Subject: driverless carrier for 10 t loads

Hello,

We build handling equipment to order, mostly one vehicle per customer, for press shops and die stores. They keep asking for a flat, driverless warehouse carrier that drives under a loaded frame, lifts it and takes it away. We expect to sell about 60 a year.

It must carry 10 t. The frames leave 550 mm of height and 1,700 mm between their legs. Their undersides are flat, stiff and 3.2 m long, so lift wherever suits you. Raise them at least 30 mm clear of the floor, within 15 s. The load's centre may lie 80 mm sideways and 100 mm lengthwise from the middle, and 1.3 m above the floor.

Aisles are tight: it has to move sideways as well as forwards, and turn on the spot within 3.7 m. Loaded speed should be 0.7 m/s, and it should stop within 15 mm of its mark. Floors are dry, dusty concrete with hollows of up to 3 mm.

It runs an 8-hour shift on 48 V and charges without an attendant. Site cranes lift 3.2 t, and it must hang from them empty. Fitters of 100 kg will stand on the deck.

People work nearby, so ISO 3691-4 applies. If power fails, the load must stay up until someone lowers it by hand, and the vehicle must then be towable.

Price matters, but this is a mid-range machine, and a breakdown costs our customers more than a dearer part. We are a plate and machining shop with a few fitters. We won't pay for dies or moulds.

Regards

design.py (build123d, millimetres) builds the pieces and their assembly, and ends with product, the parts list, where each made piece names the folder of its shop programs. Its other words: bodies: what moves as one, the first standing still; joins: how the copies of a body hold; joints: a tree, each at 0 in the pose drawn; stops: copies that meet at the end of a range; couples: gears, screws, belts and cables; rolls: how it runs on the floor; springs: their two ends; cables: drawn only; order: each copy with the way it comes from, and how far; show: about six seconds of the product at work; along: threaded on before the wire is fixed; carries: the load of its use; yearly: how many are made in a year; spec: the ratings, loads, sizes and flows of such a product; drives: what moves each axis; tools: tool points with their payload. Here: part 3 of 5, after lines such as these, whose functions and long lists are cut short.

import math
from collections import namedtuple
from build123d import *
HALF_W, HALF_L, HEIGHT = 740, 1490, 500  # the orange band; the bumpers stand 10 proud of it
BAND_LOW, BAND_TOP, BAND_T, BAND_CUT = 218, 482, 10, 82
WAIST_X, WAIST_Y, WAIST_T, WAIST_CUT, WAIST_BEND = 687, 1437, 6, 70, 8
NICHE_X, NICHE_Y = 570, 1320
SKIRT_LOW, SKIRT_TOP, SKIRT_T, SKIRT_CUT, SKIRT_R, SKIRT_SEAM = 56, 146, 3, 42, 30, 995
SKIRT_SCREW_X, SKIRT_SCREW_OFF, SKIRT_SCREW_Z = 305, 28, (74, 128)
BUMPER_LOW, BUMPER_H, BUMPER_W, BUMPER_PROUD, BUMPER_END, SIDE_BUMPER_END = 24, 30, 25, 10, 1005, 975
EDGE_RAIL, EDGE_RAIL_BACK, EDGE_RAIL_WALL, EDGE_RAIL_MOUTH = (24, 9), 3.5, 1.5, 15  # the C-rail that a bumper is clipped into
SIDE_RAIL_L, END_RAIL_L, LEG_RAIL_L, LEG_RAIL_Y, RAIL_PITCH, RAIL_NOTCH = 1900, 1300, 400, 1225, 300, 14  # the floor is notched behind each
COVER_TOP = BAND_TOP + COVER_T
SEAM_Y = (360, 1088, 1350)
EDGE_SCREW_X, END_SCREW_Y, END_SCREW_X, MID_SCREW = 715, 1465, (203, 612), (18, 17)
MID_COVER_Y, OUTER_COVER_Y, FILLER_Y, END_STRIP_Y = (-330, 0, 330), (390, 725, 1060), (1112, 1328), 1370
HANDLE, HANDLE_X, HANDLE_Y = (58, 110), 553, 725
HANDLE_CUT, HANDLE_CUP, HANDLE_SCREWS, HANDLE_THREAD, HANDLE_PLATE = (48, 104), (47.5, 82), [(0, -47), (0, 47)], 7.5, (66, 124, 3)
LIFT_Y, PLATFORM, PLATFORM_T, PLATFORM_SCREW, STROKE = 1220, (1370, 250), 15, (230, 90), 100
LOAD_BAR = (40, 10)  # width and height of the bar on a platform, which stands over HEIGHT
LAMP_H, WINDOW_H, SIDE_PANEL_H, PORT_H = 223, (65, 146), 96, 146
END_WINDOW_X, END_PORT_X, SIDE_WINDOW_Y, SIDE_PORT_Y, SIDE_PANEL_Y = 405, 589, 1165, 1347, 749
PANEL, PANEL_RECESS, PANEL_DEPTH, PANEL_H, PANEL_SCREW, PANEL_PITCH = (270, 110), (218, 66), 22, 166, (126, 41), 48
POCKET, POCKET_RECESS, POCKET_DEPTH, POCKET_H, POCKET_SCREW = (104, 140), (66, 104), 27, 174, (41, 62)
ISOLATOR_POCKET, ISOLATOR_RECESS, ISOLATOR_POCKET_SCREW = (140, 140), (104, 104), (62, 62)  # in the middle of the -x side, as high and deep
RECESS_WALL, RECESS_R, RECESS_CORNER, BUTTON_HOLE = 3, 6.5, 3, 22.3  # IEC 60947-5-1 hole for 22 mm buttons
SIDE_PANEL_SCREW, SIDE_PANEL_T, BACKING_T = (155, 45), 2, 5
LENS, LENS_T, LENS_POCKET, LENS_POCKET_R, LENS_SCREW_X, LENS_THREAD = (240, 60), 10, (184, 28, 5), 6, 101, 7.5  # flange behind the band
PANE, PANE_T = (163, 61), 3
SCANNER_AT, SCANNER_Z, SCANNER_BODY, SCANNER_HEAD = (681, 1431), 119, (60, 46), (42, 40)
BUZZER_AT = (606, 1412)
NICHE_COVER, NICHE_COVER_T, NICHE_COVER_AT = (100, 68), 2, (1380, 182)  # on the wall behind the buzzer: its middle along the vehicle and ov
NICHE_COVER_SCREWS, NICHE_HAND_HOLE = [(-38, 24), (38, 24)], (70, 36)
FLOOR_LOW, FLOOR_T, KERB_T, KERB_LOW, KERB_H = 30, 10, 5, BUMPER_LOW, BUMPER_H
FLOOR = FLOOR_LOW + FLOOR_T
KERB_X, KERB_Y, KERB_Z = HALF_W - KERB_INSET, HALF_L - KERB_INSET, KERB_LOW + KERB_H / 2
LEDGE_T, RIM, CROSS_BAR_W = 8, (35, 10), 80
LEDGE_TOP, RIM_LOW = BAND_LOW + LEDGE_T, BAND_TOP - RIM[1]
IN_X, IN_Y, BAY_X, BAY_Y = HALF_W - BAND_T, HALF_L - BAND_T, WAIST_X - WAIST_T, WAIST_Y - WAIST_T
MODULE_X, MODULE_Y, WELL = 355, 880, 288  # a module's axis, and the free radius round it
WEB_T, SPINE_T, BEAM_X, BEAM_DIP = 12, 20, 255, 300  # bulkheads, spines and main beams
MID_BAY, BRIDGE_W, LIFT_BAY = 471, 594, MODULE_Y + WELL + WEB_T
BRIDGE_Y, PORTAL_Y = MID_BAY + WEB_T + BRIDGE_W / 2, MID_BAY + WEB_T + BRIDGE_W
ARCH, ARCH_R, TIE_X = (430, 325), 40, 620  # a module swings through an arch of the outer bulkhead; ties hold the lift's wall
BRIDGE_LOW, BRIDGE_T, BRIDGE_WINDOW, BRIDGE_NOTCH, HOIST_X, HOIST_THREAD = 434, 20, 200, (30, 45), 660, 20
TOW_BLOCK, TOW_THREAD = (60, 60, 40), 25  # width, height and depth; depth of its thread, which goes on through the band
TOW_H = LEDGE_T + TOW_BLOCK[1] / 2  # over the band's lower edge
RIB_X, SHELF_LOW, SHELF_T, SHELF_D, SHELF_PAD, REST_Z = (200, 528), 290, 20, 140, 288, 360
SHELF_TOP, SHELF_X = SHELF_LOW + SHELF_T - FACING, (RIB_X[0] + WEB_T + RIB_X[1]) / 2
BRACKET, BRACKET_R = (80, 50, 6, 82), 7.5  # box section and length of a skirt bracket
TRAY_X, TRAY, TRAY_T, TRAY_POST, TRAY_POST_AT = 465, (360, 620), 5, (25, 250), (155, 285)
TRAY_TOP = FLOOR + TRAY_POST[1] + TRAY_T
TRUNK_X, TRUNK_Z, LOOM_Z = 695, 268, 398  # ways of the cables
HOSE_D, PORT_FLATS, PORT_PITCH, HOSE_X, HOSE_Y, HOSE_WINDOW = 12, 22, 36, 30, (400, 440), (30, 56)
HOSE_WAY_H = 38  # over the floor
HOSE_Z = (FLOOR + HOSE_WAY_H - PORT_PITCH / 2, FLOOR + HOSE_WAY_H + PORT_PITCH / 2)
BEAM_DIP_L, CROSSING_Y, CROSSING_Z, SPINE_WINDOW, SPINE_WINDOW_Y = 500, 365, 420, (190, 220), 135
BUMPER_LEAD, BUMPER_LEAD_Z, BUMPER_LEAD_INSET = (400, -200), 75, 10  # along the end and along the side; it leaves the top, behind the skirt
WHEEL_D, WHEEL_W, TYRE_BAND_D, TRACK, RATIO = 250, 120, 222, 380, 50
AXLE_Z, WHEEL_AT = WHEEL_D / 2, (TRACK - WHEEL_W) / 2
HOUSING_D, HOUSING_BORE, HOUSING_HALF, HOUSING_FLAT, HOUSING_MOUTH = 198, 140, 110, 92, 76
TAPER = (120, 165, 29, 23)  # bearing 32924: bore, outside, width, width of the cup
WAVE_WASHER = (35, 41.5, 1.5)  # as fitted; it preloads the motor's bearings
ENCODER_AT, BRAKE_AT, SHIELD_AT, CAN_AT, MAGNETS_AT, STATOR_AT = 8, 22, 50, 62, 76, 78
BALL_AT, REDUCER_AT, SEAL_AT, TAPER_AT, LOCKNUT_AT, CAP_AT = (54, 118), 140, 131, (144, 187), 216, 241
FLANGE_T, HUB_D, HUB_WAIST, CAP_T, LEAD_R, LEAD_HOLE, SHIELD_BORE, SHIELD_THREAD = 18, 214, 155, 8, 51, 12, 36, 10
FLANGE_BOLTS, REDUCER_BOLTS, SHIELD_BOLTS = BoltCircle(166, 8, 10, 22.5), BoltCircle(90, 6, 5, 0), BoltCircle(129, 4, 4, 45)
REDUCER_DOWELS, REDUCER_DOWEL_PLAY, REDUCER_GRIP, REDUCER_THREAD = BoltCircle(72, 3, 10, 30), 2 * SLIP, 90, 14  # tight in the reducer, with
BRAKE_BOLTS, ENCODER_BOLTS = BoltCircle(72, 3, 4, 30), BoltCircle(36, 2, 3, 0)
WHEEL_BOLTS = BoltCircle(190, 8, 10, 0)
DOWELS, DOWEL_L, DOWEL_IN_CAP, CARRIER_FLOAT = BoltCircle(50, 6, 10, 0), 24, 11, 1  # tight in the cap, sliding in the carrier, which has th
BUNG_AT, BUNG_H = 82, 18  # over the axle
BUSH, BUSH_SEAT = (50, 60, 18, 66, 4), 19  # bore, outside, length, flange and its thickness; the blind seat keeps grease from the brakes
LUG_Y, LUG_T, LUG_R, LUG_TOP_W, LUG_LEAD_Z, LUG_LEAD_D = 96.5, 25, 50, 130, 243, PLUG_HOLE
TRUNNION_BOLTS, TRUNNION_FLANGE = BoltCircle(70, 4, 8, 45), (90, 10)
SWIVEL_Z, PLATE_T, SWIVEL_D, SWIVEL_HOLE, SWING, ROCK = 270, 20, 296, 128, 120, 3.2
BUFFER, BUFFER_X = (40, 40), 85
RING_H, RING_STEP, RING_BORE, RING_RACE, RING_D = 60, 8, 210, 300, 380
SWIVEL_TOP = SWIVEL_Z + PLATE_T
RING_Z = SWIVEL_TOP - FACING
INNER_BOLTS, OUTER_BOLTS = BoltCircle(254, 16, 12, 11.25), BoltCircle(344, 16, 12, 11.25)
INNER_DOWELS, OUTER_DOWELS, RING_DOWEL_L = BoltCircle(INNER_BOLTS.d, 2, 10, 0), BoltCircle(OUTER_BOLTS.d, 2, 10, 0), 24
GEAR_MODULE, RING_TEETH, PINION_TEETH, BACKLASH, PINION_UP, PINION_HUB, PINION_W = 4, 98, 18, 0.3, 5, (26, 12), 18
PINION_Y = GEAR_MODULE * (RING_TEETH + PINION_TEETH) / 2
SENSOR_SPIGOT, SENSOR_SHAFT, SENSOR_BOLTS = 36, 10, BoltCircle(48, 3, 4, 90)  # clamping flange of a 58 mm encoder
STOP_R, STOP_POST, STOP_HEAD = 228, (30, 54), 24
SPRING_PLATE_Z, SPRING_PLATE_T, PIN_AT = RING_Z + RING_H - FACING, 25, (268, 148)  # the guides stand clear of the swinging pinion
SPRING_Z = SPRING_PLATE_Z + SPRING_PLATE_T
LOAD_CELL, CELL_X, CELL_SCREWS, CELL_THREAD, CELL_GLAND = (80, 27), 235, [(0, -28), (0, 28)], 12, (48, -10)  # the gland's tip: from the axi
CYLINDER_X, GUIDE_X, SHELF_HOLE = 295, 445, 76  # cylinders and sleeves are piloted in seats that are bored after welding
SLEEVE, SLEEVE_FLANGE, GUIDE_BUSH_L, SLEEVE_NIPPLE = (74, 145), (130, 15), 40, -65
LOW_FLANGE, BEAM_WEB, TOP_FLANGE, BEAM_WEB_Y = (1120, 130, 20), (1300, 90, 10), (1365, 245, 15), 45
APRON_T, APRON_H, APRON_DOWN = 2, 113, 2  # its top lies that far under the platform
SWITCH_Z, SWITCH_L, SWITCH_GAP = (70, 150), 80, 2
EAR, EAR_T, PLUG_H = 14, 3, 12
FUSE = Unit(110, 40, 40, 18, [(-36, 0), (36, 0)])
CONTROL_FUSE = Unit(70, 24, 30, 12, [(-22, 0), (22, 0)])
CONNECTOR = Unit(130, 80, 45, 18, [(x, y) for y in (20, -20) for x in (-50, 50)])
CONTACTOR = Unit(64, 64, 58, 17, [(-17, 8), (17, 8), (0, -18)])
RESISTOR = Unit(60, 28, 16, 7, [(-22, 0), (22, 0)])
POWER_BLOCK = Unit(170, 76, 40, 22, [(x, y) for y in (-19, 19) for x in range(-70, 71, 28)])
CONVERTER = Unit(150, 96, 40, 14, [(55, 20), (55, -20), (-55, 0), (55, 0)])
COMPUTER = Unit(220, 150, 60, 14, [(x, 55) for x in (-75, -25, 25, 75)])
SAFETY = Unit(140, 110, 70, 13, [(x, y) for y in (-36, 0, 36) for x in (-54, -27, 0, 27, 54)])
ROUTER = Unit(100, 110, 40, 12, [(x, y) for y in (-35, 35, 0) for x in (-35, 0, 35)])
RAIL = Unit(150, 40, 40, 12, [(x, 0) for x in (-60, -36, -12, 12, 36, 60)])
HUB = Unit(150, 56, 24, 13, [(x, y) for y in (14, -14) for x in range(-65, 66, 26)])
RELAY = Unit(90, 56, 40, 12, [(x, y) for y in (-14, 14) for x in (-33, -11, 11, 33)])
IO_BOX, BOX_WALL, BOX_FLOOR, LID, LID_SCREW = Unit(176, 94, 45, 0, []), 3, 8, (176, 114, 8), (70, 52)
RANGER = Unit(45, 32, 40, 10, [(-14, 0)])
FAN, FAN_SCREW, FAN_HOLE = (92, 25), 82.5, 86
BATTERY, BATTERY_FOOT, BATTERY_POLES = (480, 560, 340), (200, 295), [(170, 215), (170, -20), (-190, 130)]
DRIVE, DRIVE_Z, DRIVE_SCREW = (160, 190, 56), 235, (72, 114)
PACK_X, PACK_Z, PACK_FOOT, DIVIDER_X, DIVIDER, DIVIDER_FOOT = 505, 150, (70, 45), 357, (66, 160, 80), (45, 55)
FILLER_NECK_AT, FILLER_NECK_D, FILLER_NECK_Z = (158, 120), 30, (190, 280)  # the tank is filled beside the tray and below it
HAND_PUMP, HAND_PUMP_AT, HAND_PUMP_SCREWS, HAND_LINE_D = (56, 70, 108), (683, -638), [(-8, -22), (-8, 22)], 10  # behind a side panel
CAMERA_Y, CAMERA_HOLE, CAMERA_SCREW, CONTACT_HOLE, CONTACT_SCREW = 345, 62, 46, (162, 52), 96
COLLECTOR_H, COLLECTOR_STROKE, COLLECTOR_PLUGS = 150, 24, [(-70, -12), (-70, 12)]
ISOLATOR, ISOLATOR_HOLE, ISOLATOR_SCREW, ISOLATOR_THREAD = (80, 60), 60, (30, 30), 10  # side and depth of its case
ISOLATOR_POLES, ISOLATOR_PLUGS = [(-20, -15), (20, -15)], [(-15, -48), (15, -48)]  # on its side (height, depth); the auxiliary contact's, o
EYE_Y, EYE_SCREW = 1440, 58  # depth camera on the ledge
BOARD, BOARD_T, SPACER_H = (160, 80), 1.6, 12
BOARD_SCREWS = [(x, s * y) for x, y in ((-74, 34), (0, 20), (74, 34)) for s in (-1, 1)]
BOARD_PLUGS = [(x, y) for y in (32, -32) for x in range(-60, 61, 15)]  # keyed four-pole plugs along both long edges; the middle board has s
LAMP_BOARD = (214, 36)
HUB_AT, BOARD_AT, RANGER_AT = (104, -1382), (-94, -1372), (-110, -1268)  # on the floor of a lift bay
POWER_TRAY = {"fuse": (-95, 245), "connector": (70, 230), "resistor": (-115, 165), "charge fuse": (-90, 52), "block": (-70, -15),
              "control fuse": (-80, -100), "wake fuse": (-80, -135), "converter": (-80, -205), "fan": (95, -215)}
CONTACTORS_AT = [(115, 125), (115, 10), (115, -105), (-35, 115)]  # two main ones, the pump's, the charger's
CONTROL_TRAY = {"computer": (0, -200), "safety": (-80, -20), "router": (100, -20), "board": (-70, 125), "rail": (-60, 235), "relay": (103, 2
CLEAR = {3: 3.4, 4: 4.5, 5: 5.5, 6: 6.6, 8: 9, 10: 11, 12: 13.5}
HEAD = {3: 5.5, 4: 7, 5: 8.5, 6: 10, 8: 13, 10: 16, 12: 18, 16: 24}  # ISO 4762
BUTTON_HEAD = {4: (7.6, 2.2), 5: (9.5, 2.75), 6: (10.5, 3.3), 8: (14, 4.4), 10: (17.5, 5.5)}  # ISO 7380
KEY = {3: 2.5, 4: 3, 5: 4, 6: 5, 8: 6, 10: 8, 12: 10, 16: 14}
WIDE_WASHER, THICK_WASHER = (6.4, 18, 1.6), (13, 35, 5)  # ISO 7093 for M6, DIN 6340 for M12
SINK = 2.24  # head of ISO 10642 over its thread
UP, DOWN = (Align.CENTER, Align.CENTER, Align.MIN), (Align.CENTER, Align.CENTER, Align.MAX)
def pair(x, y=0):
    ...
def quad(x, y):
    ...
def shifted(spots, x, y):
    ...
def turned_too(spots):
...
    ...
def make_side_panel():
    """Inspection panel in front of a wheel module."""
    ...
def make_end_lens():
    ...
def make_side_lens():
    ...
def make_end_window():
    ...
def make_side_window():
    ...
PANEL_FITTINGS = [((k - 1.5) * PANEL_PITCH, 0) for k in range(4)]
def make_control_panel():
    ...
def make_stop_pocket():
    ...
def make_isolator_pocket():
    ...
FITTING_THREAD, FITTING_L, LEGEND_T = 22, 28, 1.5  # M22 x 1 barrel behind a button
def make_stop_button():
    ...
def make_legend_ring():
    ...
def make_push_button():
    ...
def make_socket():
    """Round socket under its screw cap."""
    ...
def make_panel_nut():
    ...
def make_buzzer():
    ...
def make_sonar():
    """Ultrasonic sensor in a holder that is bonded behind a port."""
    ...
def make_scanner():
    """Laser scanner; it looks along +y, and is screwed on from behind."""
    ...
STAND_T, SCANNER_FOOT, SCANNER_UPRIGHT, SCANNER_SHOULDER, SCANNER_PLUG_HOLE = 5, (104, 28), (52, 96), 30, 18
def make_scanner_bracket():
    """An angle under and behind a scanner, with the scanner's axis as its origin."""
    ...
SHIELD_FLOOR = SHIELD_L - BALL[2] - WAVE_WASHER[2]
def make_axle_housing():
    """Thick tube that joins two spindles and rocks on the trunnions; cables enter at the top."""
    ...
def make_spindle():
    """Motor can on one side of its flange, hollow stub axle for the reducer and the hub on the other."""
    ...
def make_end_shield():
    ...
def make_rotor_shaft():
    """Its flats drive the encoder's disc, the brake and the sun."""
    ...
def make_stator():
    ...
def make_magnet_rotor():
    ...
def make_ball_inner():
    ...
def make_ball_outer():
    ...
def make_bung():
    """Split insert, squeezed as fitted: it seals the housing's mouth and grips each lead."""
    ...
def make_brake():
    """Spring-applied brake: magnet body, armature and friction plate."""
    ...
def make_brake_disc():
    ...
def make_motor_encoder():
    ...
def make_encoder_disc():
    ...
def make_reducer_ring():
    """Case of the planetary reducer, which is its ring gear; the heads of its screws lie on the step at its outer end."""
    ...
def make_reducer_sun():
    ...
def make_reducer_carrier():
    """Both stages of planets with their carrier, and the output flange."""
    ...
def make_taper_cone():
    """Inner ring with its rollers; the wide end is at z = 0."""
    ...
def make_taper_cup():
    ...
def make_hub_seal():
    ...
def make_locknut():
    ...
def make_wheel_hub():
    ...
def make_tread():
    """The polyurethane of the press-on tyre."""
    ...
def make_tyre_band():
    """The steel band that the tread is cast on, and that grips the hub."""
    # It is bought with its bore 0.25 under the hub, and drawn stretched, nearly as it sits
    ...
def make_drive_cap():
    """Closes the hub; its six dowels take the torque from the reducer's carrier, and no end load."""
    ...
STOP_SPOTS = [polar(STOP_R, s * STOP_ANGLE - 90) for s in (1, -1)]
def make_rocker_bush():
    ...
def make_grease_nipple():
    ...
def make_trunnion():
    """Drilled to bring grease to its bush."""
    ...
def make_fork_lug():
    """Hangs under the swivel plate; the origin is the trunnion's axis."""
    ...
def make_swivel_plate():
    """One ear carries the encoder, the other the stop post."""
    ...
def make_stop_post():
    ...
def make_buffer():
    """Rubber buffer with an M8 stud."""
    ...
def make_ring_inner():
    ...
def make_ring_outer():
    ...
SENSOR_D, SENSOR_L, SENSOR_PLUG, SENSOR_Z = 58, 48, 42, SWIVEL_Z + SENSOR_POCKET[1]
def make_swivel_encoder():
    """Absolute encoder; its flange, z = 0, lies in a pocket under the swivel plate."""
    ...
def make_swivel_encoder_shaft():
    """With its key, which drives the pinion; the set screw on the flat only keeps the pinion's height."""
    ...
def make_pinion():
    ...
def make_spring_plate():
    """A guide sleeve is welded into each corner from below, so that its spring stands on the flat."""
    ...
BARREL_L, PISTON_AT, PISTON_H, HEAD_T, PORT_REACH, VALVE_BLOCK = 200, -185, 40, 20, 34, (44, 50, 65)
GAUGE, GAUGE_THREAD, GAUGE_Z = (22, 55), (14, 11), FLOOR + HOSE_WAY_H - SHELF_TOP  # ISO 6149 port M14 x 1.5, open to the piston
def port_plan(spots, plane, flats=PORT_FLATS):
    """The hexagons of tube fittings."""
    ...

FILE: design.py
def make_apron():
    """Half of the guard round a lift beam; raised, it still reaches into the deck, so that no hand gets under the platform."""
    length, width = TOP_FLANGE[:2]
    with BuildPart() as apron:
        with BuildSketch():
            RectangleRounded(length + 2 * APRON_T, width + 2 * APRON_T, 2 * APRON_T)
            RectangleRounded(length, width, APRON_T, mode=Mode.SUBTRACT)
            keep_end(0)
        extrude(amount=APRON_H)
    return apron.part


def make_platform():
    with BuildPart() as plate:
        with BuildSketch():
            RectangleRounded(*PLATFORM, 5)
        extrude(amount=PLATFORM_T)
        countersunk(quad(*PLATFORM_SCREW), 12, PLATFORM_T, top(PLATFORM_T))
    return plate.part


def make_load_bar():
    """Flat bar along the middle of a platform; the load's frame rests on it, clear of the platform's edges."""
    with BuildPart() as bar:
        Box(PLATFORM[0], *LOAD_BAR, align=UP)
    return bar.part


def make_limit_switch():
    """Inductive, M12 x 1; it senses at z = 0."""
    with BuildPart() as switch:
        revolve(half_section([(0, 0), (12, 0, 0.6), (12, SWITCH_L - 4), (9, SWITCH_L - 4), (9, SWITCH_L), (0, SWITCH_L)]), Axis.Z)
    return switch.part


PACK_MOTOR, PACK_TANK, PACK_BLOCK = (150, 225), (170, 230), (120, 70, 140)
PACK_POLES, PACK_PORT_X, PACK_PORTS = pair(28, PACK_Z - FLOOR + 30), -PACK_BLOCK[0] / 2 - 15, pair(PORT_PITCH / 2, PACK_Z - FLOOR + 55)
HAND_PORTS, HAND_PORT_FLATS = [(0, PACK_Z - FLOOR), (0, PACK_Z - FLOOR - PORT_PITCH)], 19  # to the shuttle valve and from the tank
HAND_PUMP_PORTS = [(TRUNK_X - HAND_PUMP_AT[0], s * PORT_PITCH / 2) for s in (1, -1)]
COIL_Y, COIL_R, COIL_H = (-19, 19), 17, 105


def make_power_pack():
    """Motor, pump block with the relief, the shuttle and the 4/3 valve, and tank, on one foot."""
    axis, block = PACK_Z - FLOOR, PACK_BLOCK[1] / 2
    with BuildPart() as pack:
        with BuildSketch():
            RectangleRounded(2 * PACK_FOOT[0] + 24, 2 * PACK_FOOT[1] + 24, 8)
            cut_circles(quad(*PACK_FOOT), CLEAR[8])
        extrude(amount=10)
        Box(90, 60, axis, align=UP)
        with Locations((0, 0, axis)):
            Box(*PACK_BLOCK)
        for (d, length), side in ((PACK_MOTOR, 1), (PACK_TANK, -1)):
            with BuildSketch(Plane.XZ.offset(side * block)):
                with Locations((0, axis)):
                    Circle(48)
            extrude(amount=side * 25)
            with BuildSketch(Plane.XZ.offset(side * (block + 25))):
                with Locations((0, axis)):
                    Circle(d / 2)
            extrude(amount=side * (length - 25))
        with BuildSketch(Plane.XZ.offset(block + PACK_MOTOR[1])):
            with Locations(*PACK_POLES):
                Circle(8)
        extrude(amount=PLUG_H)
        extrude(port_plan(PACK_PORTS, Plane.YZ), amount=PACK_PORT_X)
        extrude(port_plan(HAND_PORTS, Plane.YZ, HAND_PORT_FLATS), amount=-PACK_PORT_X)
        with Locations(*[(0, y, axis) for y in COIL_Y]):
            Cylinder(COIL_R, COIL_H, align=UP)
        (out, y), (low, high) = FILLER_NECK_AT, FILLER_NECK_Z
        with BuildSketch(Plane.YZ):
            with Locations((y, low - FLOOR)):
                Circle(FILLER_NECK_D / 2 - 2)
        extrude(amount=out)
        with Locations((out, y, high - FLOOR)):
            Cylinder(FILLER_NECK_D / 2, high - low + FILLER_NECK_D / 2, align=DOWN)
    return pack.part


def make_hand_pump():
    """Lowers the load without power. It hangs under a bridge; its lever goes into the socket through a side panel's opening, and swings along it."""
    width, _, height = HAND_PUMP
    with BuildPart() as pump:
        Box(*HAND_PUMP, align=DOWN)
        fillet(pump.edges().filter_by(Axis.Z), 4)
        with BuildSketch(Plane.YZ.offset(width / 2)):
            with Locations((0, 16 - height)):
                Circle(12)
        extrude(amount=12)
        drilled([(0, 16 - height)], 18, 40, Plane.YZ.offset(width / 2 + 12))
        extrude(port_plan(HAND_PUMP_PORTS, top(-height), HAND_PORT_FLATS), amount=-PLUG_H)
        drilled(HAND_PUMP_SCREWS, 8, 18, top(0))
    return pump.part


DIVIDER_PORT_X = (-PORT_PITCH / 2, PORT_PITCH / 2)


def make_flow_divider():
    """Four equal gear sections feed the lower ports; the upper ones share a gallery."""
    with BuildPart() as divider:
        with BuildSketch():
            RectangleRounded(2 * DIVIDER_FOOT[0] + 20, 2 * DIVIDER_FOOT[1] + 20, 6)
            cut_circles(quad(*DIVIDER_FOOT), CLEAR[8])
        extrude(amount=10)
        Box(*DIVIDER, align=UP)
        extrude(port_plan([(0, y) for y, _ in PACK_PORTS], top(DIVIDER[2])), amount=PLUG_H)
        extrude(port_plan([(x, z - FLOOR) for x in DIVIDER_PORT_X for z in HOSE_Z], Plane.XZ), amount=DIVIDER[1] / 2 + PLUG_H, both=True)
    return divider.part


# ---------------------------------------------------------------- electrics
def boxed(unit, radius=4, fins=0):
    """The outside of a bought unit."""
    with BuildPart() as case:
        extrude(ear_plan(unit), amount=EAR_T)
        with BuildSketch():
            RectangleRounded(unit.length, unit.width, radius)
        extrude(amount=unit.height)
        if fins:
            with Locations((0, -unit.width / 8, unit.height)):
                with GridLocations(9, 1, fins, 1):
                    Box(5, 0.75 * unit.width, 12, align=DOWN, mode=Mode.SUBTRACT)
        with BuildSketch(top(unit.height)):
            with Locations(*unit.plugs):
                Circle(unit.plug_d / 2)
        extrude(amount=PLUG_H)
    return case.part


def make_fuse():
    return boxed(FUSE)


def make_control_fuse():
    return boxed(CONTROL_FUSE)


def make_battery_connector():
    """Socket and plug, mated; pulling the plug by its bow parts both poles for service."""
    with BuildPart() as connector:
        add(boxed(CONNECTOR, 8))
        with BuildSketch(Plane.YZ):
            with Locations((0, CONNECTOR.height)):
                RectangleRounded(CONNECTOR.width - 6, 70, 14)
                RectangleRounded(CONNECTOR.width - 22, 54, 6, mode=Mode.SUBTRACT)
        extrude(amount=7, both=True)
    return connector.part


ISOLATOR_SHAFT, ISOLATOR_CAM, ISOLATOR_KNOB = 10, (20, 6, 8), (54, 12, 22)  # the cam's length, width and height; the knob's diameter, and the width and height of its bar


def make_isolator_case():
    """Screwed behind its pocket, whose back is z = 0; its two poles look along +x."""
    (side, deep), (reach, width, high) = ISOLATOR, ISOLATOR_CAM
    with BuildPart() as case:
        with BuildSketch():
            RectangleRounded(side, side, 6)
        extrude(amount=-deep)
        Cylinder((ISOLATOR_HOLE - 1) / 2, RECESS_WALL, align=UP)
        with BuildSketch(Plane.YZ):
            with Locations(*ISOLATOR_POLES):
                Circle(10)
        extrude(amount=side / 2 + PLUG_H)
        with BuildSketch(Plane.XZ):
            with Locations(*ISOLATOR_PLUGS):
                Circle(5)
        extrude(amount=-side / 2 - PLUG_H)
        drilled(quad(*ISOLATOR_SCREW), 5, ISOLATOR_THREAD, top(0))
        drilled([(0, 0)], ISOLATOR_SHAFT + 0.1, RECESS_WALL + 2 * high + 0.1, top(RECESS_WALL))
        with Locations((-width / 2, -width / 2, -2 * high - 0.1)):
            Box(reach + width, reach + width, high + 0.2, align=Align.MIN, mode=Mode.SUBTRACT)
    return case.part

def make_isolator_knob():
    """On, as drawn; a quarter turn puts it off, where it takes a padlock."""
    (reach, width, high), (d, bar, tall), face = ISOLATOR_CAM, ISOLATOR_KNOB, RECESS_WALL + 0.1
    with BuildPart() as knob:
        revolve(half_section([(0, -2 * high), (ISOLATOR_SHAFT, -2 * high), (ISOLATOR_SHAFT, face), (d, face), (d, face + 4, 1), (0, face + 4)]), Axis.Z)
        with Locations((0, 0, -2 * high)):
            Box(reach, width, high, align=(Align.MIN, Align.CENTER, Align.MIN))
        with BuildSketch(top(face)):
            SlotOverall(d - 4, bar, rotation=90)
        extrude(amount=tall)
        drilled([(d / 4, face + tall - 8)], 7, bar, Plane.YZ.offset(bar / 2))
    return knob.part


def make_contactor():
    return boxed(CONTACTOR, 28)


def make_resistor():
    return boxed(RESISTOR, 2)


def make_power_block():
    return boxed(POWER_BLOCK)


def make_converter():
    return boxed(CONVERTER, fins=9)


def make_computer():
    return boxed(COMPUTER, fins=21)


def make_safety_controller():
    return boxed(SAFETY)


def make_router():
    return boxed(ROUTER)


def make_terminal_rail():
    return boxed(RAIL)


def make_release_relay():
    return boxed(RELAY)


def make_field_hub():
    return boxed(HUB)


def make_ranger():
    """Laser distance sensor that looks up at the lift beam."""
    with BuildPart() as sensor:
        add(boxed(RANGER))
        drilled([(9, 0)], 18, 2, top(RANGER.height))
    return sensor.part


def make_fan():
    side, high = FAN
    with BuildPart() as fan:
        with BuildSketch():
            RectangleRounded(side, side, 5)
            Circle(FAN_HOLE / 2, mode=Mode.SUBTRACT)
            cut_circles(quad(FAN_SCREW / 2, FAN_SCREW / 2), CLEAR[4])
            Circle(18)
            with PolarLocations(30, 7):
                Rectangle(30, 9)
        extrude(amount=high)
        for z in (0, high - 2):  # finger guards
            for d in (46, 60, 74):
                revolve(half_section(tube(d, d + 3, z, z + 2)), Axis.Z)
    return fan.part


FAN_SCREWS = [(FAN_SCREW / 2, FAN_SCREW / 2), (-FAN_SCREW / 2, -FAN_SCREW / 2)]


def tray(units, fan, spacers=()):
    """A plate that is tapped for what stands on it."""
    with BuildPart() as plate:
        with BuildSketch():
            RectangleRounded(*TRAY, 10)
            cut_circles(quad(*TRAY_POST_AT), CLEAR[6])
            cut_circles([spot for unit, at in units for spot in shifted(ears(unit), *at)], 5)
            cut_circles([fan], FAN_HOLE)
            cut_circles(shifted(FAN_SCREWS, *fan), 4)
            if spacers:
                cut_circles(spacers, 3)
        extrude(amount=TRAY_T)
    return plate.part


POWER_UNITS = [(FUSE, POWER_TRAY["fuse"]), (CONNECTOR, POWER_TRAY["connector"]), (RESISTOR, POWER_TRAY["resistor"]), (POWER_BLOCK, POWER_TRAY["block"]),
               (FUSE, POWER_TRAY["charge fuse"]), (CONTROL_FUSE, POWER_TRAY["control fuse"]), (CONTROL_FUSE, POWER_TRAY["wake fuse"]),
               (CONVERTER, POWER_TRAY["converter"]), *[(CONTACTOR, at) for at in CONTACTORS_AT]]
CONTROL_UNITS = [(COMPUTER, CONTROL_TRAY["computer"]), (SAFETY, CONTROL_TRAY["safety"]), (ROUTER, CONTROL_TRAY["router"]), (RAIL, CONTROL_TRAY["rail"]), (RELAY, CONTROL_TRAY["relay"])]


def make_power_tray():
    return tray(POWER_UNITS, POWER_TRAY["fan"])


def make_control_tray():
    return tray(CONTROL_UNITS, CONTROL_TRAY["fan"], shifted(BOARD_SCREWS, *CONTROL_TRAY["board"]))


def make_battery():
    """Steel case with two feet, lifting bars, poles and the plug of its management."""
    width, length, height = BATTERY
    with BuildPart() as battery:
        with BuildSketch():
            RectangleRounded(width - 30, 2 * BATTERY_FOOT[1] + 30, 8)
            cut_circles(quad(*BATTERY_FOOT), CLEAR[10])
        extrude(amount=6)
        with BuildSketch():
            RectangleRounded(width, length, 10)
        extrude(amount=height)
        with BuildSketch(top(height)):
            with Locations(*BATTERY_POLES):
                Circle(14)
            with Locations((0, -length / 2 + 25), (0, length / 2 - 25)):
                SlotOverall(130, 14)
        extrude(amount=PLUG_H)
    return battery.part


# Across the top of a drive: a load cell at each end, brake, motor and encoder of each wheel, and the swivel's encoder in the middle.
DRIVE_PLUGS, CELL_PLUG_X = {"brake": 55, "motor": 36, "encoder": 18}, 70
DRIVE_PLUG_Z, DRIVE_INLETS = 30, {"power": (-30, 55), "release": (3, 55), "bus": (35, 55)}


def make_servo_drive():
    """Two axes in one case; its back, z = 0, is cooled by the bulkhead."""
    width, height, depth = DRIVE
    with BuildPart() as drive:
        with BuildSketch():
            RectangleRounded(width, 2 * DRIVE_SCREW[1] + 16, 4)
            cut_circles(quad(*DRIVE_SCREW), CLEAR[6])
        extrude(amount=5)
        Box(*DRIVE, align=UP)
        with BuildSketch(Plane.XZ.offset(-height / 2)):
            with Locations((0, DRIVE_PLUG_Z), *[spot for x in DRIVE_PLUGS.values() for spot in pair(x, DRIVE_PLUG_Z)]):
                Circle(8)
            with Locations(*pair(CELL_PLUG_X, DRIVE_PLUG_Z)):
                Circle(6)
        extrude(amount=-PLUG_H)
        with BuildSketch(top(depth)):
            with Locations(*DRIVE_INLETS.values()):
                Circle(11)
        extrude(amount=PLUG_H)
        with Locations((0, -35, depth)):
            with GridLocations(12, 1, 11, 1):
                Box(7, 100, 14, align=DOWN, mode=Mode.SUBTRACT)
    return drive.part


CAMERA_H, CONTACT_X, UNDER_T = 100, 42, 4  # camera and collector are screwed under the floor, which is their z = 0
CONTACT_HEAD, BRUSH, COLLECTOR_STEM, COLLECTOR_PISTON = (148, 40, 44), (56, 32, 10), (16, 40), (30, 10)
STEM_Z = BRUSH[2] + CONTACT_HEAD[2] - UNDER_T


def make_floor_camera():
    """Code reader with its ring light; it looks down."""
    with BuildPart() as camera:
        with BuildSketch():
            SlotCenterToCenter(2 * CAMERA_SCREW, 26)
            Circle(CAMERA_HOLE / 2 + 6)
        extrude(amount=-UNDER_T)
        revolve(half_section([(0, 0), (CAMERA_HOLE - 1, 0), (CAMERA_HOLE - 1, 60, 4), (48, 60), (48, CAMERA_H - PLUG_H, 2), (13, CAMERA_H - PLUG_H), (13, CAMERA_H), (0, CAMERA_H)]), Axis.Z)
        revolve(half_section([(0, -UNDER_T), (50, -UNDER_T), (24, 30), (0, 30)]), Axis.Z, mode=Mode.SUBTRACT)
        countersunk(pair(CAMERA_SCREW), 6, UNDER_T, under(-UNDER_T))
    return camera.part


def make_collector_case():
    """Holds the actuator that lowers the contacts, and their flexible leads; its flange is the lowest face while they are parked."""
    (stem, length), (piston, thick) = COLLECTOR_STEM, COLLECTOR_PISTON
    with BuildPart() as case:
        with BuildSketch():
            RectangleRounded(2 * CONTACT_SCREW + 24, CONTACT_HOLE[1] + 14, 6)
        extrude(amount=-UNDER_T)
        with BuildSketch():
            RectangleRounded(CONTACT_HOLE[0] - 2, CONTACT_HOLE[1] - 2, 6)
        extrude(amount=COLLECTOR_H)
        with BuildSketch(top(COLLECTOR_H)):
            with Locations(*pair(CONTACT_X)):
                Circle(9)
            with Locations(*COLLECTOR_PLUGS):
                Circle(6)
        extrude(amount=PLUG_H)
        with BuildSketch(top(-UNDER_T)):
            RectangleRounded(CONTACT_HEAD[0] + 0.4, CONTACT_HEAD[1] + 0.4, 4)
        extrude(amount=STEM_Z + UNDER_T, mode=Mode.SUBTRACT)
        drilled([(0, 0)], stem + 0.1, length, top(STEM_Z + length))
        drilled([(0, 0)], piston + 0.2, COLLECTOR_STROKE + thick + 1, top(STEM_Z + length + thick + 1))
        countersunk(pair(CONTACT_SCREW), 6, UNDER_T, under(-UNDER_T))
    return case.part


def make_charge_contacts():
    """The collector's insulating head on its stem, with two sprung brushes that it presses onto the charger's plate on the floor."""
    (stem, length), (piston, thick) = COLLECTOR_STEM, COLLECTOR_PISTON
    with BuildPart() as head:
        with BuildSketch(top(STEM_Z)):
            RectangleRounded(*CONTACT_HEAD[:2], 4)
        extrude(amount=-CONTACT_HEAD[2])
        with Locations(*[(x, 0, -UNDER_T) for x, _ in pair(CONTACT_X)]):
            Box(*BRUSH, align=UP)
        revolve(half_section([(0, STEM_Z), (stem, STEM_Z), (stem, STEM_Z + length), (piston, STEM_Z + length), (piston, STEM_Z + length + thick), (0, STEM_Z + length + thick)]), Axis.Z)
    return head.part


EYE_H, EYE_DEEP = BAND_LOW + WINDOW_H[0] - LEDGE_TOP, 28


def make_depth_camera():
    """On its stand; it looks along -y."""
    with BuildPart() as camera:
        with BuildSketch():
            RectangleRounded(2 * EYE_SCREW + 16, 18, 4)
            cut_circles(pair(EYE_SCREW), CLEAR[5])
        extrude(amount=EAR_T)
        with Locations((0, -4, 0)):
            Box(40, 8, EYE_H, align=UP)
        with BuildSketch(Plane.XZ):
            with Locations((0, EYE_H)):
                SlotOverall(92, 26)
        extrude(amount=EYE_DEEP)
        drilled([(x, EYE_H) for x in (-30, -8, 10, 30)], 10, 1.5, Plane.XZ.offset(EYE_DEEP))
    return camera.part


ANTENNA_T = 6


def make_antenna():
    with BuildPart() as antenna:
        with BuildSketch():
            RectangleRounded(110, 28, 6)
        extrude(amount=ANTENNA_T)
    return antenna.part


def make_io_board():
    with BuildPart() as board:
        with BuildSketch():
            Rectangle(*BOARD)
            cut_circles(BOARD_SCREWS, 3.2)
        extrude(amount=BOARD_T)
    return board.part


def make_board_box():
    """Keeps water and swarf from the I/O board of a lift bay; all threads in its floor are blind."""
    with BuildPart() as box:
        extrude(ear_plan(IO_BOX), amount=EAR_T)
        with BuildSketch():
            RectangleRounded(IO_BOX.length, IO_BOX.width, 6)
        extrude(amount=IO_BOX.height)
        with BuildSketch(top(IO_BOX.height)):
            RectangleRounded(*LID[:2], 6)
        extrude(amount=-LID[2])
        with BuildSketch(top(BOX_FLOOR)):
            RectangleRounded(IO_BOX.length - 2 * BOX_WALL, IO_BOX.width - 2 * BOX_WALL, 3)
        extrude(amount=IO_BOX.height, mode=Mode.SUBTRACT)
        drilled(BOARD_SCREWS, 3, BOX_FLOOR - 1, top(BOX_FLOOR))
        drilled(quad(*LID_SCREW), 4, LID[2], top(IO_BOX.height))
    return box.part


def make_box_lid():
    """With its gasket, and a split sealing insert over each plug that is used; as fitted."""
    with BuildPart() as lid:
        with BuildSketch():
            RectangleRounded(*LID[:2], 6)
            cut_circles(quad(*LID_SCREW), CLEAR[4])
            cut_circles(BOARD_PLUGS[:9] + BOARD_PLUGS[10:17], 4)
            cut_circles(BOARD_PLUGS[9:10], 7)
        extrude(amount=LID[2])
    return lid.part


def make_lamp_board():
    with BuildPart() as board:
        with BuildSketch():
            Rectangle(*LAMP_BOARD)
            cut_circles(pair(LENS_SCREW_X), 3.2)
        extrude(amount=BOARD_T)
    return board.part


SPACER_STUD = 6


def make_spacer():
    """Hexagon pillar, M3 stud below and thread above."""
    with BuildPart() as pillar:
        with BuildSketch():
            RegularPolygon(2.75, 6, major_radius=False)
        extrude(amount=SPACER_H)
        Cylinder(1.5, SPACER_STUD, align=DOWN)
        drilled([(0, 0)], 3, 8, top(SPACER_H))
    return pillar.part


# ---------------------------------------------------------------- screws and nuts
def with_socket(profile, key, head_top, depth):
    with BuildPart() as screw:
        revolve(half_section(profile), Axis.Z)
        with BuildSketch(top(head_top)):
            RegularPolygon(key / 2, 6, major_radius=False)
        extrude(amount=-depth, mode=Mode.SUBTRACT)
    return screw.part


def make_cap_screw(d, length):
    return with_socket([(0, -length), (d, -length, 0.1 * d), (d, 0), (HEAD[d], 0), (HEAD[d], d, 0.1 * d), (0, d)], KEY[d], d, 0.55 * d)


def make_button_screw(d, length):
    head, high = BUTTON_HEAD[d]
    return with_socket([(0, -length), (d, -length, 0.1 * d), (d, 0), (head, 0), (head, 0.15 * high), (0.8 * head, 0.65 * high), (0.5 * head, high), (0, high)], 0.62 * d, high, 0.6 * high)


def make_sunk_screw(d, length):
    return with_socket([(0, -length), (d, -length, 0.1 * d), (d, -(SINK - 1) * d / 2), (SINK * d, 0), (0, 0)], 2 * d / 3, 0, 0.4 * d)


def make_set_screw(d, length):
    return with_socket([(0, -length), (d, -length, 0.1 * d), (d, 0), (0, 0)], d / 2, 0, 0.55 * d)


def make_dowel(d, length):
    with BuildPart() as pin:
        revolve(half_section([(0, 0), (d, 0, 0.5), (d, length, 0.5), (0, length)]), Axis.Z)
    return pin.part


def make_washer(size):
    bore, outside, thickness = size
    with BuildPart() as washer:
        revolve(half_section(tube(bore, outside, 0, thickness)), Axis.Z)
    return washer.part


def make_nut(d, flats, high, collar=0):
    with BuildPart() as nut:
        with BuildSketch():
            RegularPolygon(flats / 2, 6, major_radius=False)
        extrude(amount=high)
        if collar:
            Cylinder(0.47 * flats, high + collar, align=UP)
        drilled([(0, 0)], d, high + collar, top(high + collar))
    return nut.part


# ---------------------------------------------------------------- places; the vehicle repeats itself after half a turn
def both(*places):
    return [turn * place for turn in (Rot(0, 0, 0), Rot(0, 0, 180)) for place in places]


def on(places, spots, z=0):
    """Each spot, at height z, in each of the places."""
    return [place * Pos(*spot, z) for place in places for spot in spots]


def up(places, z):
    return on(places, [(0, 0)], z)


def flipped(places):
    return [place * Rot(0, 180, 0) for place in places]


def facing(origin, normal):
    """An upright face: z looks along the normal, y up."""
    return Plane(origin, x_dir=(-normal[1], normal[0], 0), z_dir=(*normal, 0)).location


def copies(piece, places):
    return [place * piece for place in places]


HERE, HALVES = [Pos(0, 0, 0)], both(Pos(0, 0, 0))
BAY = HALVES[1]  # the middle bay's power side, with the pack and the hand pump, looks to -x
ENDS, SIDES = both(facing((0, -HALF_L, BAND_LOW), (0, -1))), both(facing((HALF_W, 0, BAND_LOW), (1, 0)))
CORNERS = both(*[facing((s * (HALF_W - BAND_CUT / 2), BAND_CUT / 2 - HALF_L, BAND_LOW), (s, -1)) for s in (1, -1)])
BULKHEADS = both(facing((0, -MID_BAY, FLOOR), (0, -1))) + both(facing((0, -PORTAL_Y, FLOOR), (0, -1)))
LIFT_WALLS = both(facing((0, WEB_T - LIFT_BAY, FLOOR), (0, -1)))
PANELS, POCKETS, HATCHES = on(ENDS, [(0, PANEL_H)]), on(CORNERS, [(0, POCKET_H)]), on(SIDES, SIDE_PANELS, -BAND_T)
ISOLATOR_SEAT = SIDES[1] * Pos(0, POCKET_H)
ISOLATOR_AT = ISOLATOR_SEAT * Pos(0, 0, -POCKET_DEPTH - RECESS_WALL)
SIDE_RAILS, END_RAILS = both(facing((KERB_X, 0, KERB_Z), (1, 0))), both(facing((0, -KERB_Y, KERB_Z), (0, -1)))
LEG_RAILS = both(*[facing((s * KERB_X, -LEG_RAIL_Y, KERB_Z), (s, 0)) for s in (1, -1)])
EDGE_RAILS = [(place, length) for places, length in ((SIDE_RAILS, SIDE_RAIL_L), (END_RAILS, END_RAIL_L), (LEG_RAILS, LEG_RAIL_L)) for place in places]
RAIL_SCREWS = [screw for place, length in EDGE_RAILS for screw in on([place], rail_screws(length), EDGE_RAIL_BACK)]
NICHE_COVERS = both(facing((NICHE_X, -NICHE_COVER_AT[0], NICHE_COVER_AT[1]), (1, 0)))
END_LENSES, SIDE_LENSES = on(ENDS, END_LAMPS, -BAND_T), on(SIDES, SIDE_LAMPS, -BAND_T)
SONARS = on(ENDS, END_PORTS, -BAND_T) + on(SIDES, SIDE_PORTS, -BAND_T)
BRACKETS = both(*[Pos(x, -WAIST_Y - BRACKET[1] / 2, SKIRT_LOW) for x, _ in pair(SKIRT_SCREW_X)],
                *[Pos(WAIST_X + BRACKET[1] / 2, y, SKIRT_LOW) * Rot(0, 0, 90) for y, _ in pair(SKIRT_SEAM)])
SKIRT_HEIGHTS = [z - BAND_LOW for z in SKIRT_SCREW_Z]
END_SKIRT_SCREWS = [spot for h in SKIRT_HEIGHTS for spot in pair(SKIRT_SCREW_X, h)]
SCANNER_STANDS = up(both(*SCANNER_PLACES), FLOOR)
SCANNERS = both(SCANNER_PLACES[0] * Pos(0, 0, SCANNER_Z), SCANNER_PLACES[1] * Pos(0, 0, SCANNER_Z) * Rot(0, 180, 0))
MODULES = both(Pos(MODULE_X, -MODULE_Y), Pos(-MODULE_X, -MODULE_Y))
AXLES = [module * facing((0, 0, AXLE_Z), (s, 0)) for module in MODULES for s in (1, -1)]  # z runs out along a wheel's axle
FORKS = [module * facing((0, 0, AXLE_Z), (0, s)) for module in MODULES for s in (1, -1)]  # z runs out along a trunnion
SWIVELS = [module * Rot(0, 0, 180) for module in MODULES]  # the encoder looks to the middle of the vehicle, the stop post to its end
PINIONS = [place * Rot(0, 0, 180 / PINION_TEETH) for place in on(SWIVELS, [(0, -PINION_Y)])]
PINS = on(MODULES, quad(*PIN_AT))
CELLS = [module * half * Pos(CELL_X, 0) for module in MODULES for half in HALVES]
BALLS = [place * Pos(0, 0, at) for place in AXLES for at in BALL_AT]
TAPERS = [place * seat for place in AXLES for seat in (Pos(0, 0, TAPER_AT[0]), Pos(0, 0, TAPER_AT[1] + TAPER[2]) * Rot(0, 180, 0))]
LIFTS = both(Pos(0, -LIFT_Y))
CYLINDERS = [lift * Pos(s * CYLINDER_X, 0, SHELF_TOP) * Rot(0, 0, 90 + 90 * s) for lift in LIFTS for s in (-1, 1)]
GUIDES = on(LIFTS, pair(GUIDE_X))
GUIDE_NIPPLES = [guide * facing((0, -SLEEVE[0] / 2, SHELF_TOP + SLEEVE_NIPPLE), (0, -1)) for guide in GUIDES]
GAUGES = [cylinder * facing((-VALVE_BLOCK[0] / 2, 0, GAUGE_Z), (-1, 0)) for cylinder in CYLINDERS]
PUMP, PACK, COLLECTOR = BAY * Pos(*HAND_PUMP_AT, BRIDGE_LOW), BAY * Pos(PACK_X, 0, FLOOR), BAY * Pos(0, CAMERA_Y, FLOOR_LOW)
SWITCHES = both(*[facing((GUIDE_X + BUSH[0] / 2 + SWITCH_GAP, -LIFT_Y, z), (1, 0)) for z in SWITCH_Z])
SWITCH_RIB, WEB_Z = RIB_X[1] - GUIDE_X - BUSH[0] / 2 - SWITCH_GAP, REST_Z + LOW_FLANGE[2]
DRIVES = both(*[facing((s * MODULE_X, -MID_BAY, DRIVE_Z), (0, 1)) for s in (1, -1)])
POWER, CONTROL = BAY * Pos(TRAY_X, 0, TRAY_TOP), BAY * Pos(-TRAY_X, 0, TRAY_TOP)
HUBS, RANGERS = both(Pos(*HUB_AT, FLOOR)), both(Pos(*RANGER_AT, FLOOR))
BOXES = both(Pos(*BOARD_AT, FLOOR))
BOARDS = up(BOXES, BOX_FLOOR) + [CONTROL * Pos(*CONTROL_TRAY["board"])]
FANS = [POWER * Pos(*POWER_TRAY["fan"]), CONTROL * Pos(*CONTROL_TRAY["fan"])]
EYES = on(HALVES, pair(END_WINDOW_X, -EYE_Y), LEDGE_TOP)
HANDLES = on(HERE, pair(HANDLE_X) + quad(HANDLE_X, HANDLE_Y))
MAIN_BEAMS = both(facing((BEAM_X, 0, FLOOR), (1, 0)))
CROSSINGS = on(MAIN_BEAMS, pair(CROSSING_Y, CROSSING_Z - FLOOR))
# The trunk cables lie on the ledge of the +x side; the hand pump's lines come along the other.
TRUNK_GROMMETS = [wall * Pos(side * TRUNK_X, TRUNK_Z - FLOOR) for wall, side in [*zip(BULKHEADS, (1, -1, 1, -1)), (BULKHEADS[1], 1)]]
TRAY_SCREWS = [place for tray_place, units in ((POWER, POWER_UNITS), (CONTROL, CONTROL_UNITS)) for unit, at in units for place in on([tray_place], shifted(ears(unit), *at), EAR_T)]
COVER_SCREWS = MID_COVER_SCREWS + turned_too(OUTER_COVER_SCREWS + END_STRIP_SCREWS + [spot for y in FILLER_Y for spot in pair(EDGE_SCREW_X, -y)])


def ribs(x):
    """Both ribs of that number in each lift bay; x is their face toward the middle."""
    return both(facing((x + WEB_T, -LIFT_BAY, FLOOR), (-1, 0)), facing((-x, -LIFT_BAY, FLOOR), (-1, 0)))


HOSE_GROMMETS = on(BULKHEADS + LIFT_WALLS, pair(HOSE_X, HOSE_WAY_H)) + on(ribs(RIB_X[0]), [(LIFT_Y - LIFT_BAY, HOSE_WAY_H)]) + on(MAIN_BEAMS[1:], BEAM_HOSE_WAYS)
LEAD_GROMMETS = both(facing((BUMPER_LEAD[0], -BAY_Y, BUMPER_LEAD_Z), (0, -1)), facing((BAY_X, BUMPER_LEAD[1], BUMPER_LEAD_Z), (1, 0)))

if __name__ == "__main__":
    assembly = Compound(children=[
        *copies(make_base_plate(), up(HERE, FLOOR_LOW)),  # Base plate
        *copies(make_inner_bulkhead(), BULKHEADS[:2]),  # Inner bulkhead
        *copies(make_outer_bulkhead(), BULKHEADS[2:]),  # Outer bulkhead
        *copies(make_lift_wall(), LIFT_WALLS),  # Lift wall
        *copies(make_lift_tie(), both(*[facing((x + WEB_T / 2, -PORTAL_Y - WEB_T, FLOOR), (-1, 0)) for x in (-TIE_X, 0, TIE_X)])),  # Lift tie
        *copies(make_spine(), both(facing((-SPINE_T / 2, -BRIDGE_Y, FLOOR), (1, 0)))),  # Spine
        *copies(make_main_beam(), MAIN_BEAMS),  # Main beam
        *copies(make_bridge(), both(Pos(0, -BRIDGE_Y, BRIDGE_LOW))),  # Bridge
        *copies(make_inner_rib(), ribs(RIB_X[0])),  # Inner rib
        *copies(make_outer_rib(), ribs(RIB_X[1])),  # Outer rib
        *copies(make_lift_shelf(), both(Pos(SHELF_X, -LIFT_Y, SHELF_LOW), Pos(-SHELF_X, -LIFT_Y, SHELF_LOW) * Rot(0, 0, 180))),  # Lift shelf
        *copies(make_waist_side(), both(facing((BAY_X, 0, FLOOR), (1, 0)))),  # Waist side
        *copies(make_waist_end(), up(HALVES, FLOOR)),  # Waist end
        *copies(make_niche_wall(), both(Pos(NICHE_X, -NICHE_Y, FLOOR))),  # Niche wall
        *copies(make_ledge_side(), both(Pos((IN_X + BAY_X) / 2, 0, BAND_LOW))),  # Ledge side
        *copies(make_ledge_end(), up(HALVES, BAND_LOW)),  # Ledge end
        *copies(make_band_side(), up(SIDES[:1], -BAND_T)),  # Band side
        *copies(make_band_switch_side(), up(SIDES[1:], -BAND_T)),  # Band switch side
        *copies(make_band_end(), up(ENDS, -BAND_T)),  # Band end
        *copies(make_band_corner(), up(CORNERS, -BAND_T)),  # Band corner
        *copies(make_tow_block(), on(ENDS, [(0, TOW_H)], -BAND_T - TOW_BLOCK[2])),  # Tow block
        *copies(make_panel_backing(), up(HATCHES, -BACKING_T)),  # Panel backing
        *copies(make_rim_side(), both(Pos(IN_X - RIM[0] / 2, 0, RIM_LOW) * Rot(0, 0, 90))),  # Rim side
        *copies(make_rim_end(), both(Pos(0, RIM[0] / 2 - IN_Y, RIM_LOW))),  # Rim end
        *copies(make_cross_bar(), both(Pos(0, -SEAM_Y[0], RIM_LOW))),  # Cross bar
        *copies(make_seam_bar(), both(Pos(0, -SEAM_BAR_Y, RIM_LOW))),  # Seam bar
        *copies(make_kerb_side(), up(SIDE_RAILS, -KERB_T)),  # Kerb side
        *copies(make_kerb_end(), up(HALVES, KERB_LOW)),  # Kerb end
        *copies(make_skirt_bracket(), BRACKETS),  # Skirt bracket
        *copies(make_tray_post(), on([Pos(TRAY_X, 0), Pos(-TRAY_X, 0)], quad(*TRAY_POST_AT), FLOOR)),  # Tray post

        *copies(make_middle_cover(), up(HERE, BAND_TOP)),  # Middle cover
        *copies(make_outer_cover(), both(Pos(0, OUTER_COVER_AT, BAND_TOP))),  # Outer cover
        *copies(make_end_strip(), up(HALVES, BAND_TOP)),  # End strip
        *copies(make_filler_strip(), [place * turn for place in HALVES for turn in (Pos(*FILLER_AT, BAND_TOP), Pos(-FILLER_AT[0], FILLER_AT[1], BAND_TOP) * Rot(0, 0, 180))]),  # Filler strip
        *copies(make_sunk_screw(6, 16), on(HERE, COVER_SCREWS, COVER_TOP)),  # Cover screw
        *copies(make_handle(), up(HANDLES, COVER_TOP)),  # Handle
        *copies(make_handle_plate(), up(HANDLES, BAND_TOP - HANDLE_PLATE[2])),  # Handle plate
        *copies(make_button_screw(4, 10), flipped(on(HANDLES, HANDLE_SCREWS, BAND_TOP - HANDLE_PLATE[2]))),  # Handle screw
        *copies(make_side_skirt(), both(Pos(HALF_W, 0, SKIRT_LOW))),  # Side skirt
        *copies(make_end_skirt(), up(HALVES, SKIRT_LOW)),  # End skirt
        *copies(make_skirt_top(), up(HALVES, SKIRT_TOP - SKIRT_T)),  # Skirt top
        *copies(make_washer(WIDE_WASHER), on(ENDS, END_SKIRT_SCREWS)),  # Skirt washer
        *copies(make_button_screw(6, 12), on(ENDS, END_SKIRT_SCREWS, WIDE_WASHER[2])),  # End skirt screw
        *copies(make_button_screw(6, 12), on(SIDES, [spot for h in SKIRT_HEIGHTS for off, _ in pair(SKIRT_SCREW_OFF) for spot in pair(SKIRT_SEAM + off, h)])),  # Side skirt screw
        *copies(make_side_rail(), SIDE_RAILS),  # Side rail
        *copies(make_end_rail(), END_RAILS),  # End rail
        *copies(make_leg_rail(), LEG_RAILS),  # Leg rail
        *copies(make_sunk_screw(5, 10), RAIL_SCREWS),  # Rail screw
        *copies(make_end_bumper(), up(HALVES, BUMPER_LOW)),  # End bumper

        *copies(make_side_bumper(), both(Pos(KERB_X, 0, BUMPER_LOW))),  # Side bumper
        *copies(make_niche_cover(), NICHE_COVERS),  # Niche cover
        *copies(make_button_screw(4, 8), on(NICHE_COVERS, NICHE_COVER_SCREWS, NICHE_COVER_T)),  # Niche cover screw
        *copies(make_side_panel(), HATCHES),  # Side panel
        *copies(make_button_screw(4, 8), on(HATCHES, quad(*SIDE_PANEL_SCREW), SIDE_PANEL_T)),  # Side panel screw
        *copies(make_end_lens(), END_LENSES),  # End lens
        *copies(make_side_lens(), SIDE_LENSES),  # Side lens
        *copies(make_lamp_board(), up(END_LENSES + SIDE_LENSES, -LENS_T - BOARD_T)),  # Lamp board
        *copies(make_cap_screw(3, 8), flipped(on(END_LENSES + SIDE_LENSES, pair(LENS_SCREW_X), -LENS_T - BOARD_T))),  # Lamp screw
        *copies(make_end_window(), on(ENDS, END_WINDOWS, -BAND_T)),  # End window
        *copies(make_side_window(), on(SIDES, SIDE_WINDOWS, -BAND_T - PANE_T)),  # Side window
        *copies(make_sonar(), SONARS),  # Sonar
        *copies(make_control_panel(), PANELS),  # Control panel
        *copies(make_button_screw(5, 12), on(PANELS, quad(*PANEL_SCREW), RECESS_WALL)),  # Control panel screw
        *copies(make_socket(), on(PANELS, PANEL_FITTINGS[:2], -PANEL_DEPTH)),  # Socket
        *copies(make_push_button(), on(PANELS, PANEL_FITTINGS[2:3], -PANEL_DEPTH)),  # Start button
        *copies(make_push_button(), on(PANELS, PANEL_FITTINGS[3:], -PANEL_DEPTH)),  # Reset button
        *copies(make_panel_nut(), flipped(on(PANELS, PANEL_FITTINGS, -PANEL_DEPTH - RECESS_WALL))),  # Panel nut
        *copies(make_stop_pocket(), POCKETS),  # Stop pocket
        *copies(make_button_screw(4, 12), on(POCKETS, quad(*POCKET_SCREW), RECESS_WALL)),  # Pocket screw
        *copies(make_legend_ring(), up(POCKETS, -POCKET_DEPTH)),  # Legend ring
        *copies(make_stop_button(), up(POCKETS, LEGEND_T - POCKET_DEPTH)),  # Stop button
        *copies(make_panel_nut(), flipped(up(POCKETS, -POCKET_DEPTH - RECESS_WALL))),  # Stop button nut
        *copies(make_isolator_pocket(), [ISOLATOR_SEAT]),  # Isolator pocket
        *copies(make_button_screw(4, 12), on([ISOLATOR_SEAT], quad(*ISOLATOR_POCKET_SCREW), RECESS_WALL)),  # Isolator pocket screw
        *copies(make_isolator_case(), [ISOLATOR_AT]),  # Isolator case
        *copies(make_isolator_knob(), [ISOLATOR_AT]),  # Isolator knob
        *copies(make_button_screw(5, 10), on([ISOLATOR_AT], quad(*ISOLATOR_SCREW), RECESS_WALL)),  # Isolator screw
        *copies(make_scanner_bracket(), SCANNER_STANDS),  # Scanner bracket
        *copies(make_scanner(), SCANNERS),  # Scanner
        *copies(make_cap_screw(4, 12), on([stand * facing((0, -SCANNER_BACK, SCANNER_Z - FLOOR), (0, -1)) for stand in SCANNER_STANDS], SCANNER_SCREWS, STAND_T)),  # Scanner screw
        *copies(make_button_screw(5, 16), flipped(on(SCANNER_STANDS, SCANNER_FEET, -FLOOR_T))),  # Bracket screw
        *copies(make_buzzer(), both(Pos(BUZZER_AT[0], -BUZZER_AT[1], SKIRT_TOP))),  # Buzzer

        *copies(make_axle_housing(), AXLES[::2]),  # Axle housing
        *copies(make_bung(), up(MODULES, AXLE_Z + BUNG_AT)),  # Cable bung
        *copies(make_spindle(), up(AXLES, HOUSING_HALF)),  # Spindle
        *copies(make_cap_screw(10, 25), on(AXLES, bolts(FLANGE_BOLTS), HOUSING_HALF + FLANGE_T - 11)),  # Spindle screw
        *copies(make_stator(), up(AXLES, STATOR_AT)),  # Stator
        *copies(make_magnet_rotor(), up(AXLES, MAGNETS_AT)),  # Magnet rotor
        *copies(make_rotor_shaft(), up(AXLES, ENCODER_AT)),  # Rotor shaft
        *copies(make_ball_inner(), BALLS),  # Motor bearing inner
        *copies(make_ball_outer(), BALLS),  # Motor bearing outer
        *copies(make_washer(WAVE_WASHER), up(AXLES, SHIELD_AT + SHIELD_FLOOR)),  # Wave washer
        *copies(make_end_shield(), up(AXLES, SHIELD_AT)),  # End shield
        *copies(make_cap_screw(4, 20), flipped(on(AXLES, bolts(SHIELD_BOLTS), SHIELD_AT))),  # Shield screw
        *copies(make_brake(), up(AXLES, BRAKE_AT)),  # Brake
        *copies(make_brake_disc(), up(AXLES, BRAKE_AT)),  # Brake disc
        *copies(make_cap_screw(4, 40), flipped(on(AXLES, bolts(BRAKE_BOLTS), BRAKE_AT))),  # Brake screw
        *copies(make_motor_encoder(), up(AXLES, ENCODER_AT)),  # Motor encoder
        *copies(make_encoder_disc(), up(AXLES, ENCODER_AT)),  # Encoder disc
        *copies(make_cap_screw(3, 20), flipped(on(AXLES, bolts(ENCODER_BOLTS), ENCODER_AT))),  # Encoder screw
        *copies(make_reducer_ring(), up(AXLES, REDUCER_AT)),  # Reducer ring
        *copies(make_reducer_sun(), up(AXLES, REDUCER_AT)),  # Reducer sun
        *copies(make_reducer_carrier(), up(AXLES, REDUCER_AT)),  # Reducer carrier
        *copies(make_dowel(REDUCER_DOWELS.thread, DOWEL_L), on(AXLES, bolts(REDUCER_DOWELS), REDUCER_AT - DOWEL_L / 2)),  # Reducer dowel
        *copies(make_cap_screw(5, 100), on(AXLES, bolts(REDUCER_BOLTS), REDUCER_AT + REDUCER_GRIP)),  # Reducer screw
        *copies(make_taper_cone(), TAPERS),  # Hub bearing cone
        *copies(make_taper_cup(), TAPERS),  # Hub bearing cup
        *copies(make_hub_seal(), up(AXLES, SEAL_AT)),  # Hub seal
        *copies(make_locknut(), up(AXLES, LOCKNUT_AT)),  # Locknut
        *copies(make_wheel_hub(), up(AXLES, WHEEL_AT)),  # Wheel hub
        *copies(make_tread(), up(AXLES, WHEEL_AT)),  # Tread
        *copies(make_tyre_band(), up(AXLES, WHEEL_AT)),  # Tyre band
        *copies(make_drive_cap(), up(AXLES, CAP_AT)),  # Drive cap
        *copies(make_button_screw(10, 25), on(AXLES, bolts(WHEEL_BOLTS), WHEEL_AT + WHEEL_W + CAP_T)),  # Wheel screw
        *copies(make_dowel(DOWELS.thread, DOWEL_L), on(AXLES, bolts(DOWELS), CAP_AT + DOWEL_IN_CAP - DOWEL_L)),  # Carrier dowel
        *copies(make_rocker_bush(), up(FORKS, HOUSING_FLAT)),  # Rocker bush
        *copies(make_fork_lug(), up(FORKS, LUG_Y)),  # Fork lug
        *copies(make_trunnion(), up(FORKS, LUG_Y + LUG_T)),  # Trunnion
        *copies(make_cap_screw(8, 25), on(FORKS, bolts(TRUNNION_BOLTS), LUG_Y + LUG_T + TRUNNION_FLANGE[1])),  # Trunnion screw
        *copies(make_grease_nipple(), up(FORKS, LUG_Y + LUG_T + TRUNNION_FLANGE[1])),  # Grease nipple
        *copies(make_swivel_plate(), up(SWIVELS, SWIVEL_Z)),  # Swivel plate
        *copies(make_stop_post(), on(SWIVELS, [(0, STOP_R)], SWIVEL_TOP)),  # Stop post
        *copies(make_buffer(), on(MODULES, pair(BUFFER_X), SWIVEL_Z)),  # Buffer
        *copies(make_ring_inner(), up(MODULES, RING_Z)),  # Slewing ring inner
        *copies(make_ring_outer(), up(MODULES, RING_Z)),  # Slewing ring outer
        *copies(make_dowel(INNER_DOWELS.thread, RING_DOWEL_L), on(MODULES, bolts(INNER_DOWELS), RING_Z - RING_DOWEL_L / 2)),  # Inner ring dowel
        *copies(make_dowel(OUTER_DOWELS.thread, RING_DOWEL_L), on(MODULES, bolts(OUTER_DOWELS), RING_Z + RING_H - RING_DOWEL_L / 2)),  # Outer ring dowel
        *copies(make_cap_screw(12, 55), on(MODULES, bolts(INNER_BOLTS), RING_Z + RING_H - RING_STEP - 13)),  # Inner ring screw
        *copies(make_cap_screw(12, 45), on(MODULES, bolts(OUTER_BOLTS), SPRING_Z)),  # Outer ring screw
        *copies(make_swivel_encoder(), on(SWIVELS, [(0, -PINION_Y)], SENSOR_Z)),  # Swivel encoder
        *copies(make_swivel_encoder_shaft(), up(PINIONS, SENSOR_Z)),  # Swivel encoder shaft
        *copies(make_cap_screw(4, 12), on(SWIVELS, shifted(bolts(SENSOR_BOLTS), 0, -PINION_Y), SWIVEL_TOP)),  # Swivel encoder screw
        *copies(make_pinion(), up(PINIONS, RING_Z + PINION_UP)),  # Pinion
        *copies(make_set_screw(4, 8), [place * facing((0, 1 - SENSOR_SHAFT / 2 - 8, RING_Z + PINION_UP + PINION_HUB[1] / 2), (0, -1)) for place in PINIONS]),  # Pinion screw
        *copies(make_spring_plate(), up(MODULES, SPRING_PLATE_Z)),  # Spring plate
        *copies(make_cap_screw(16, 20), flipped(on(MODULES, STOP_SPOTS, SPRING_PLATE_Z))),  # Stop screw
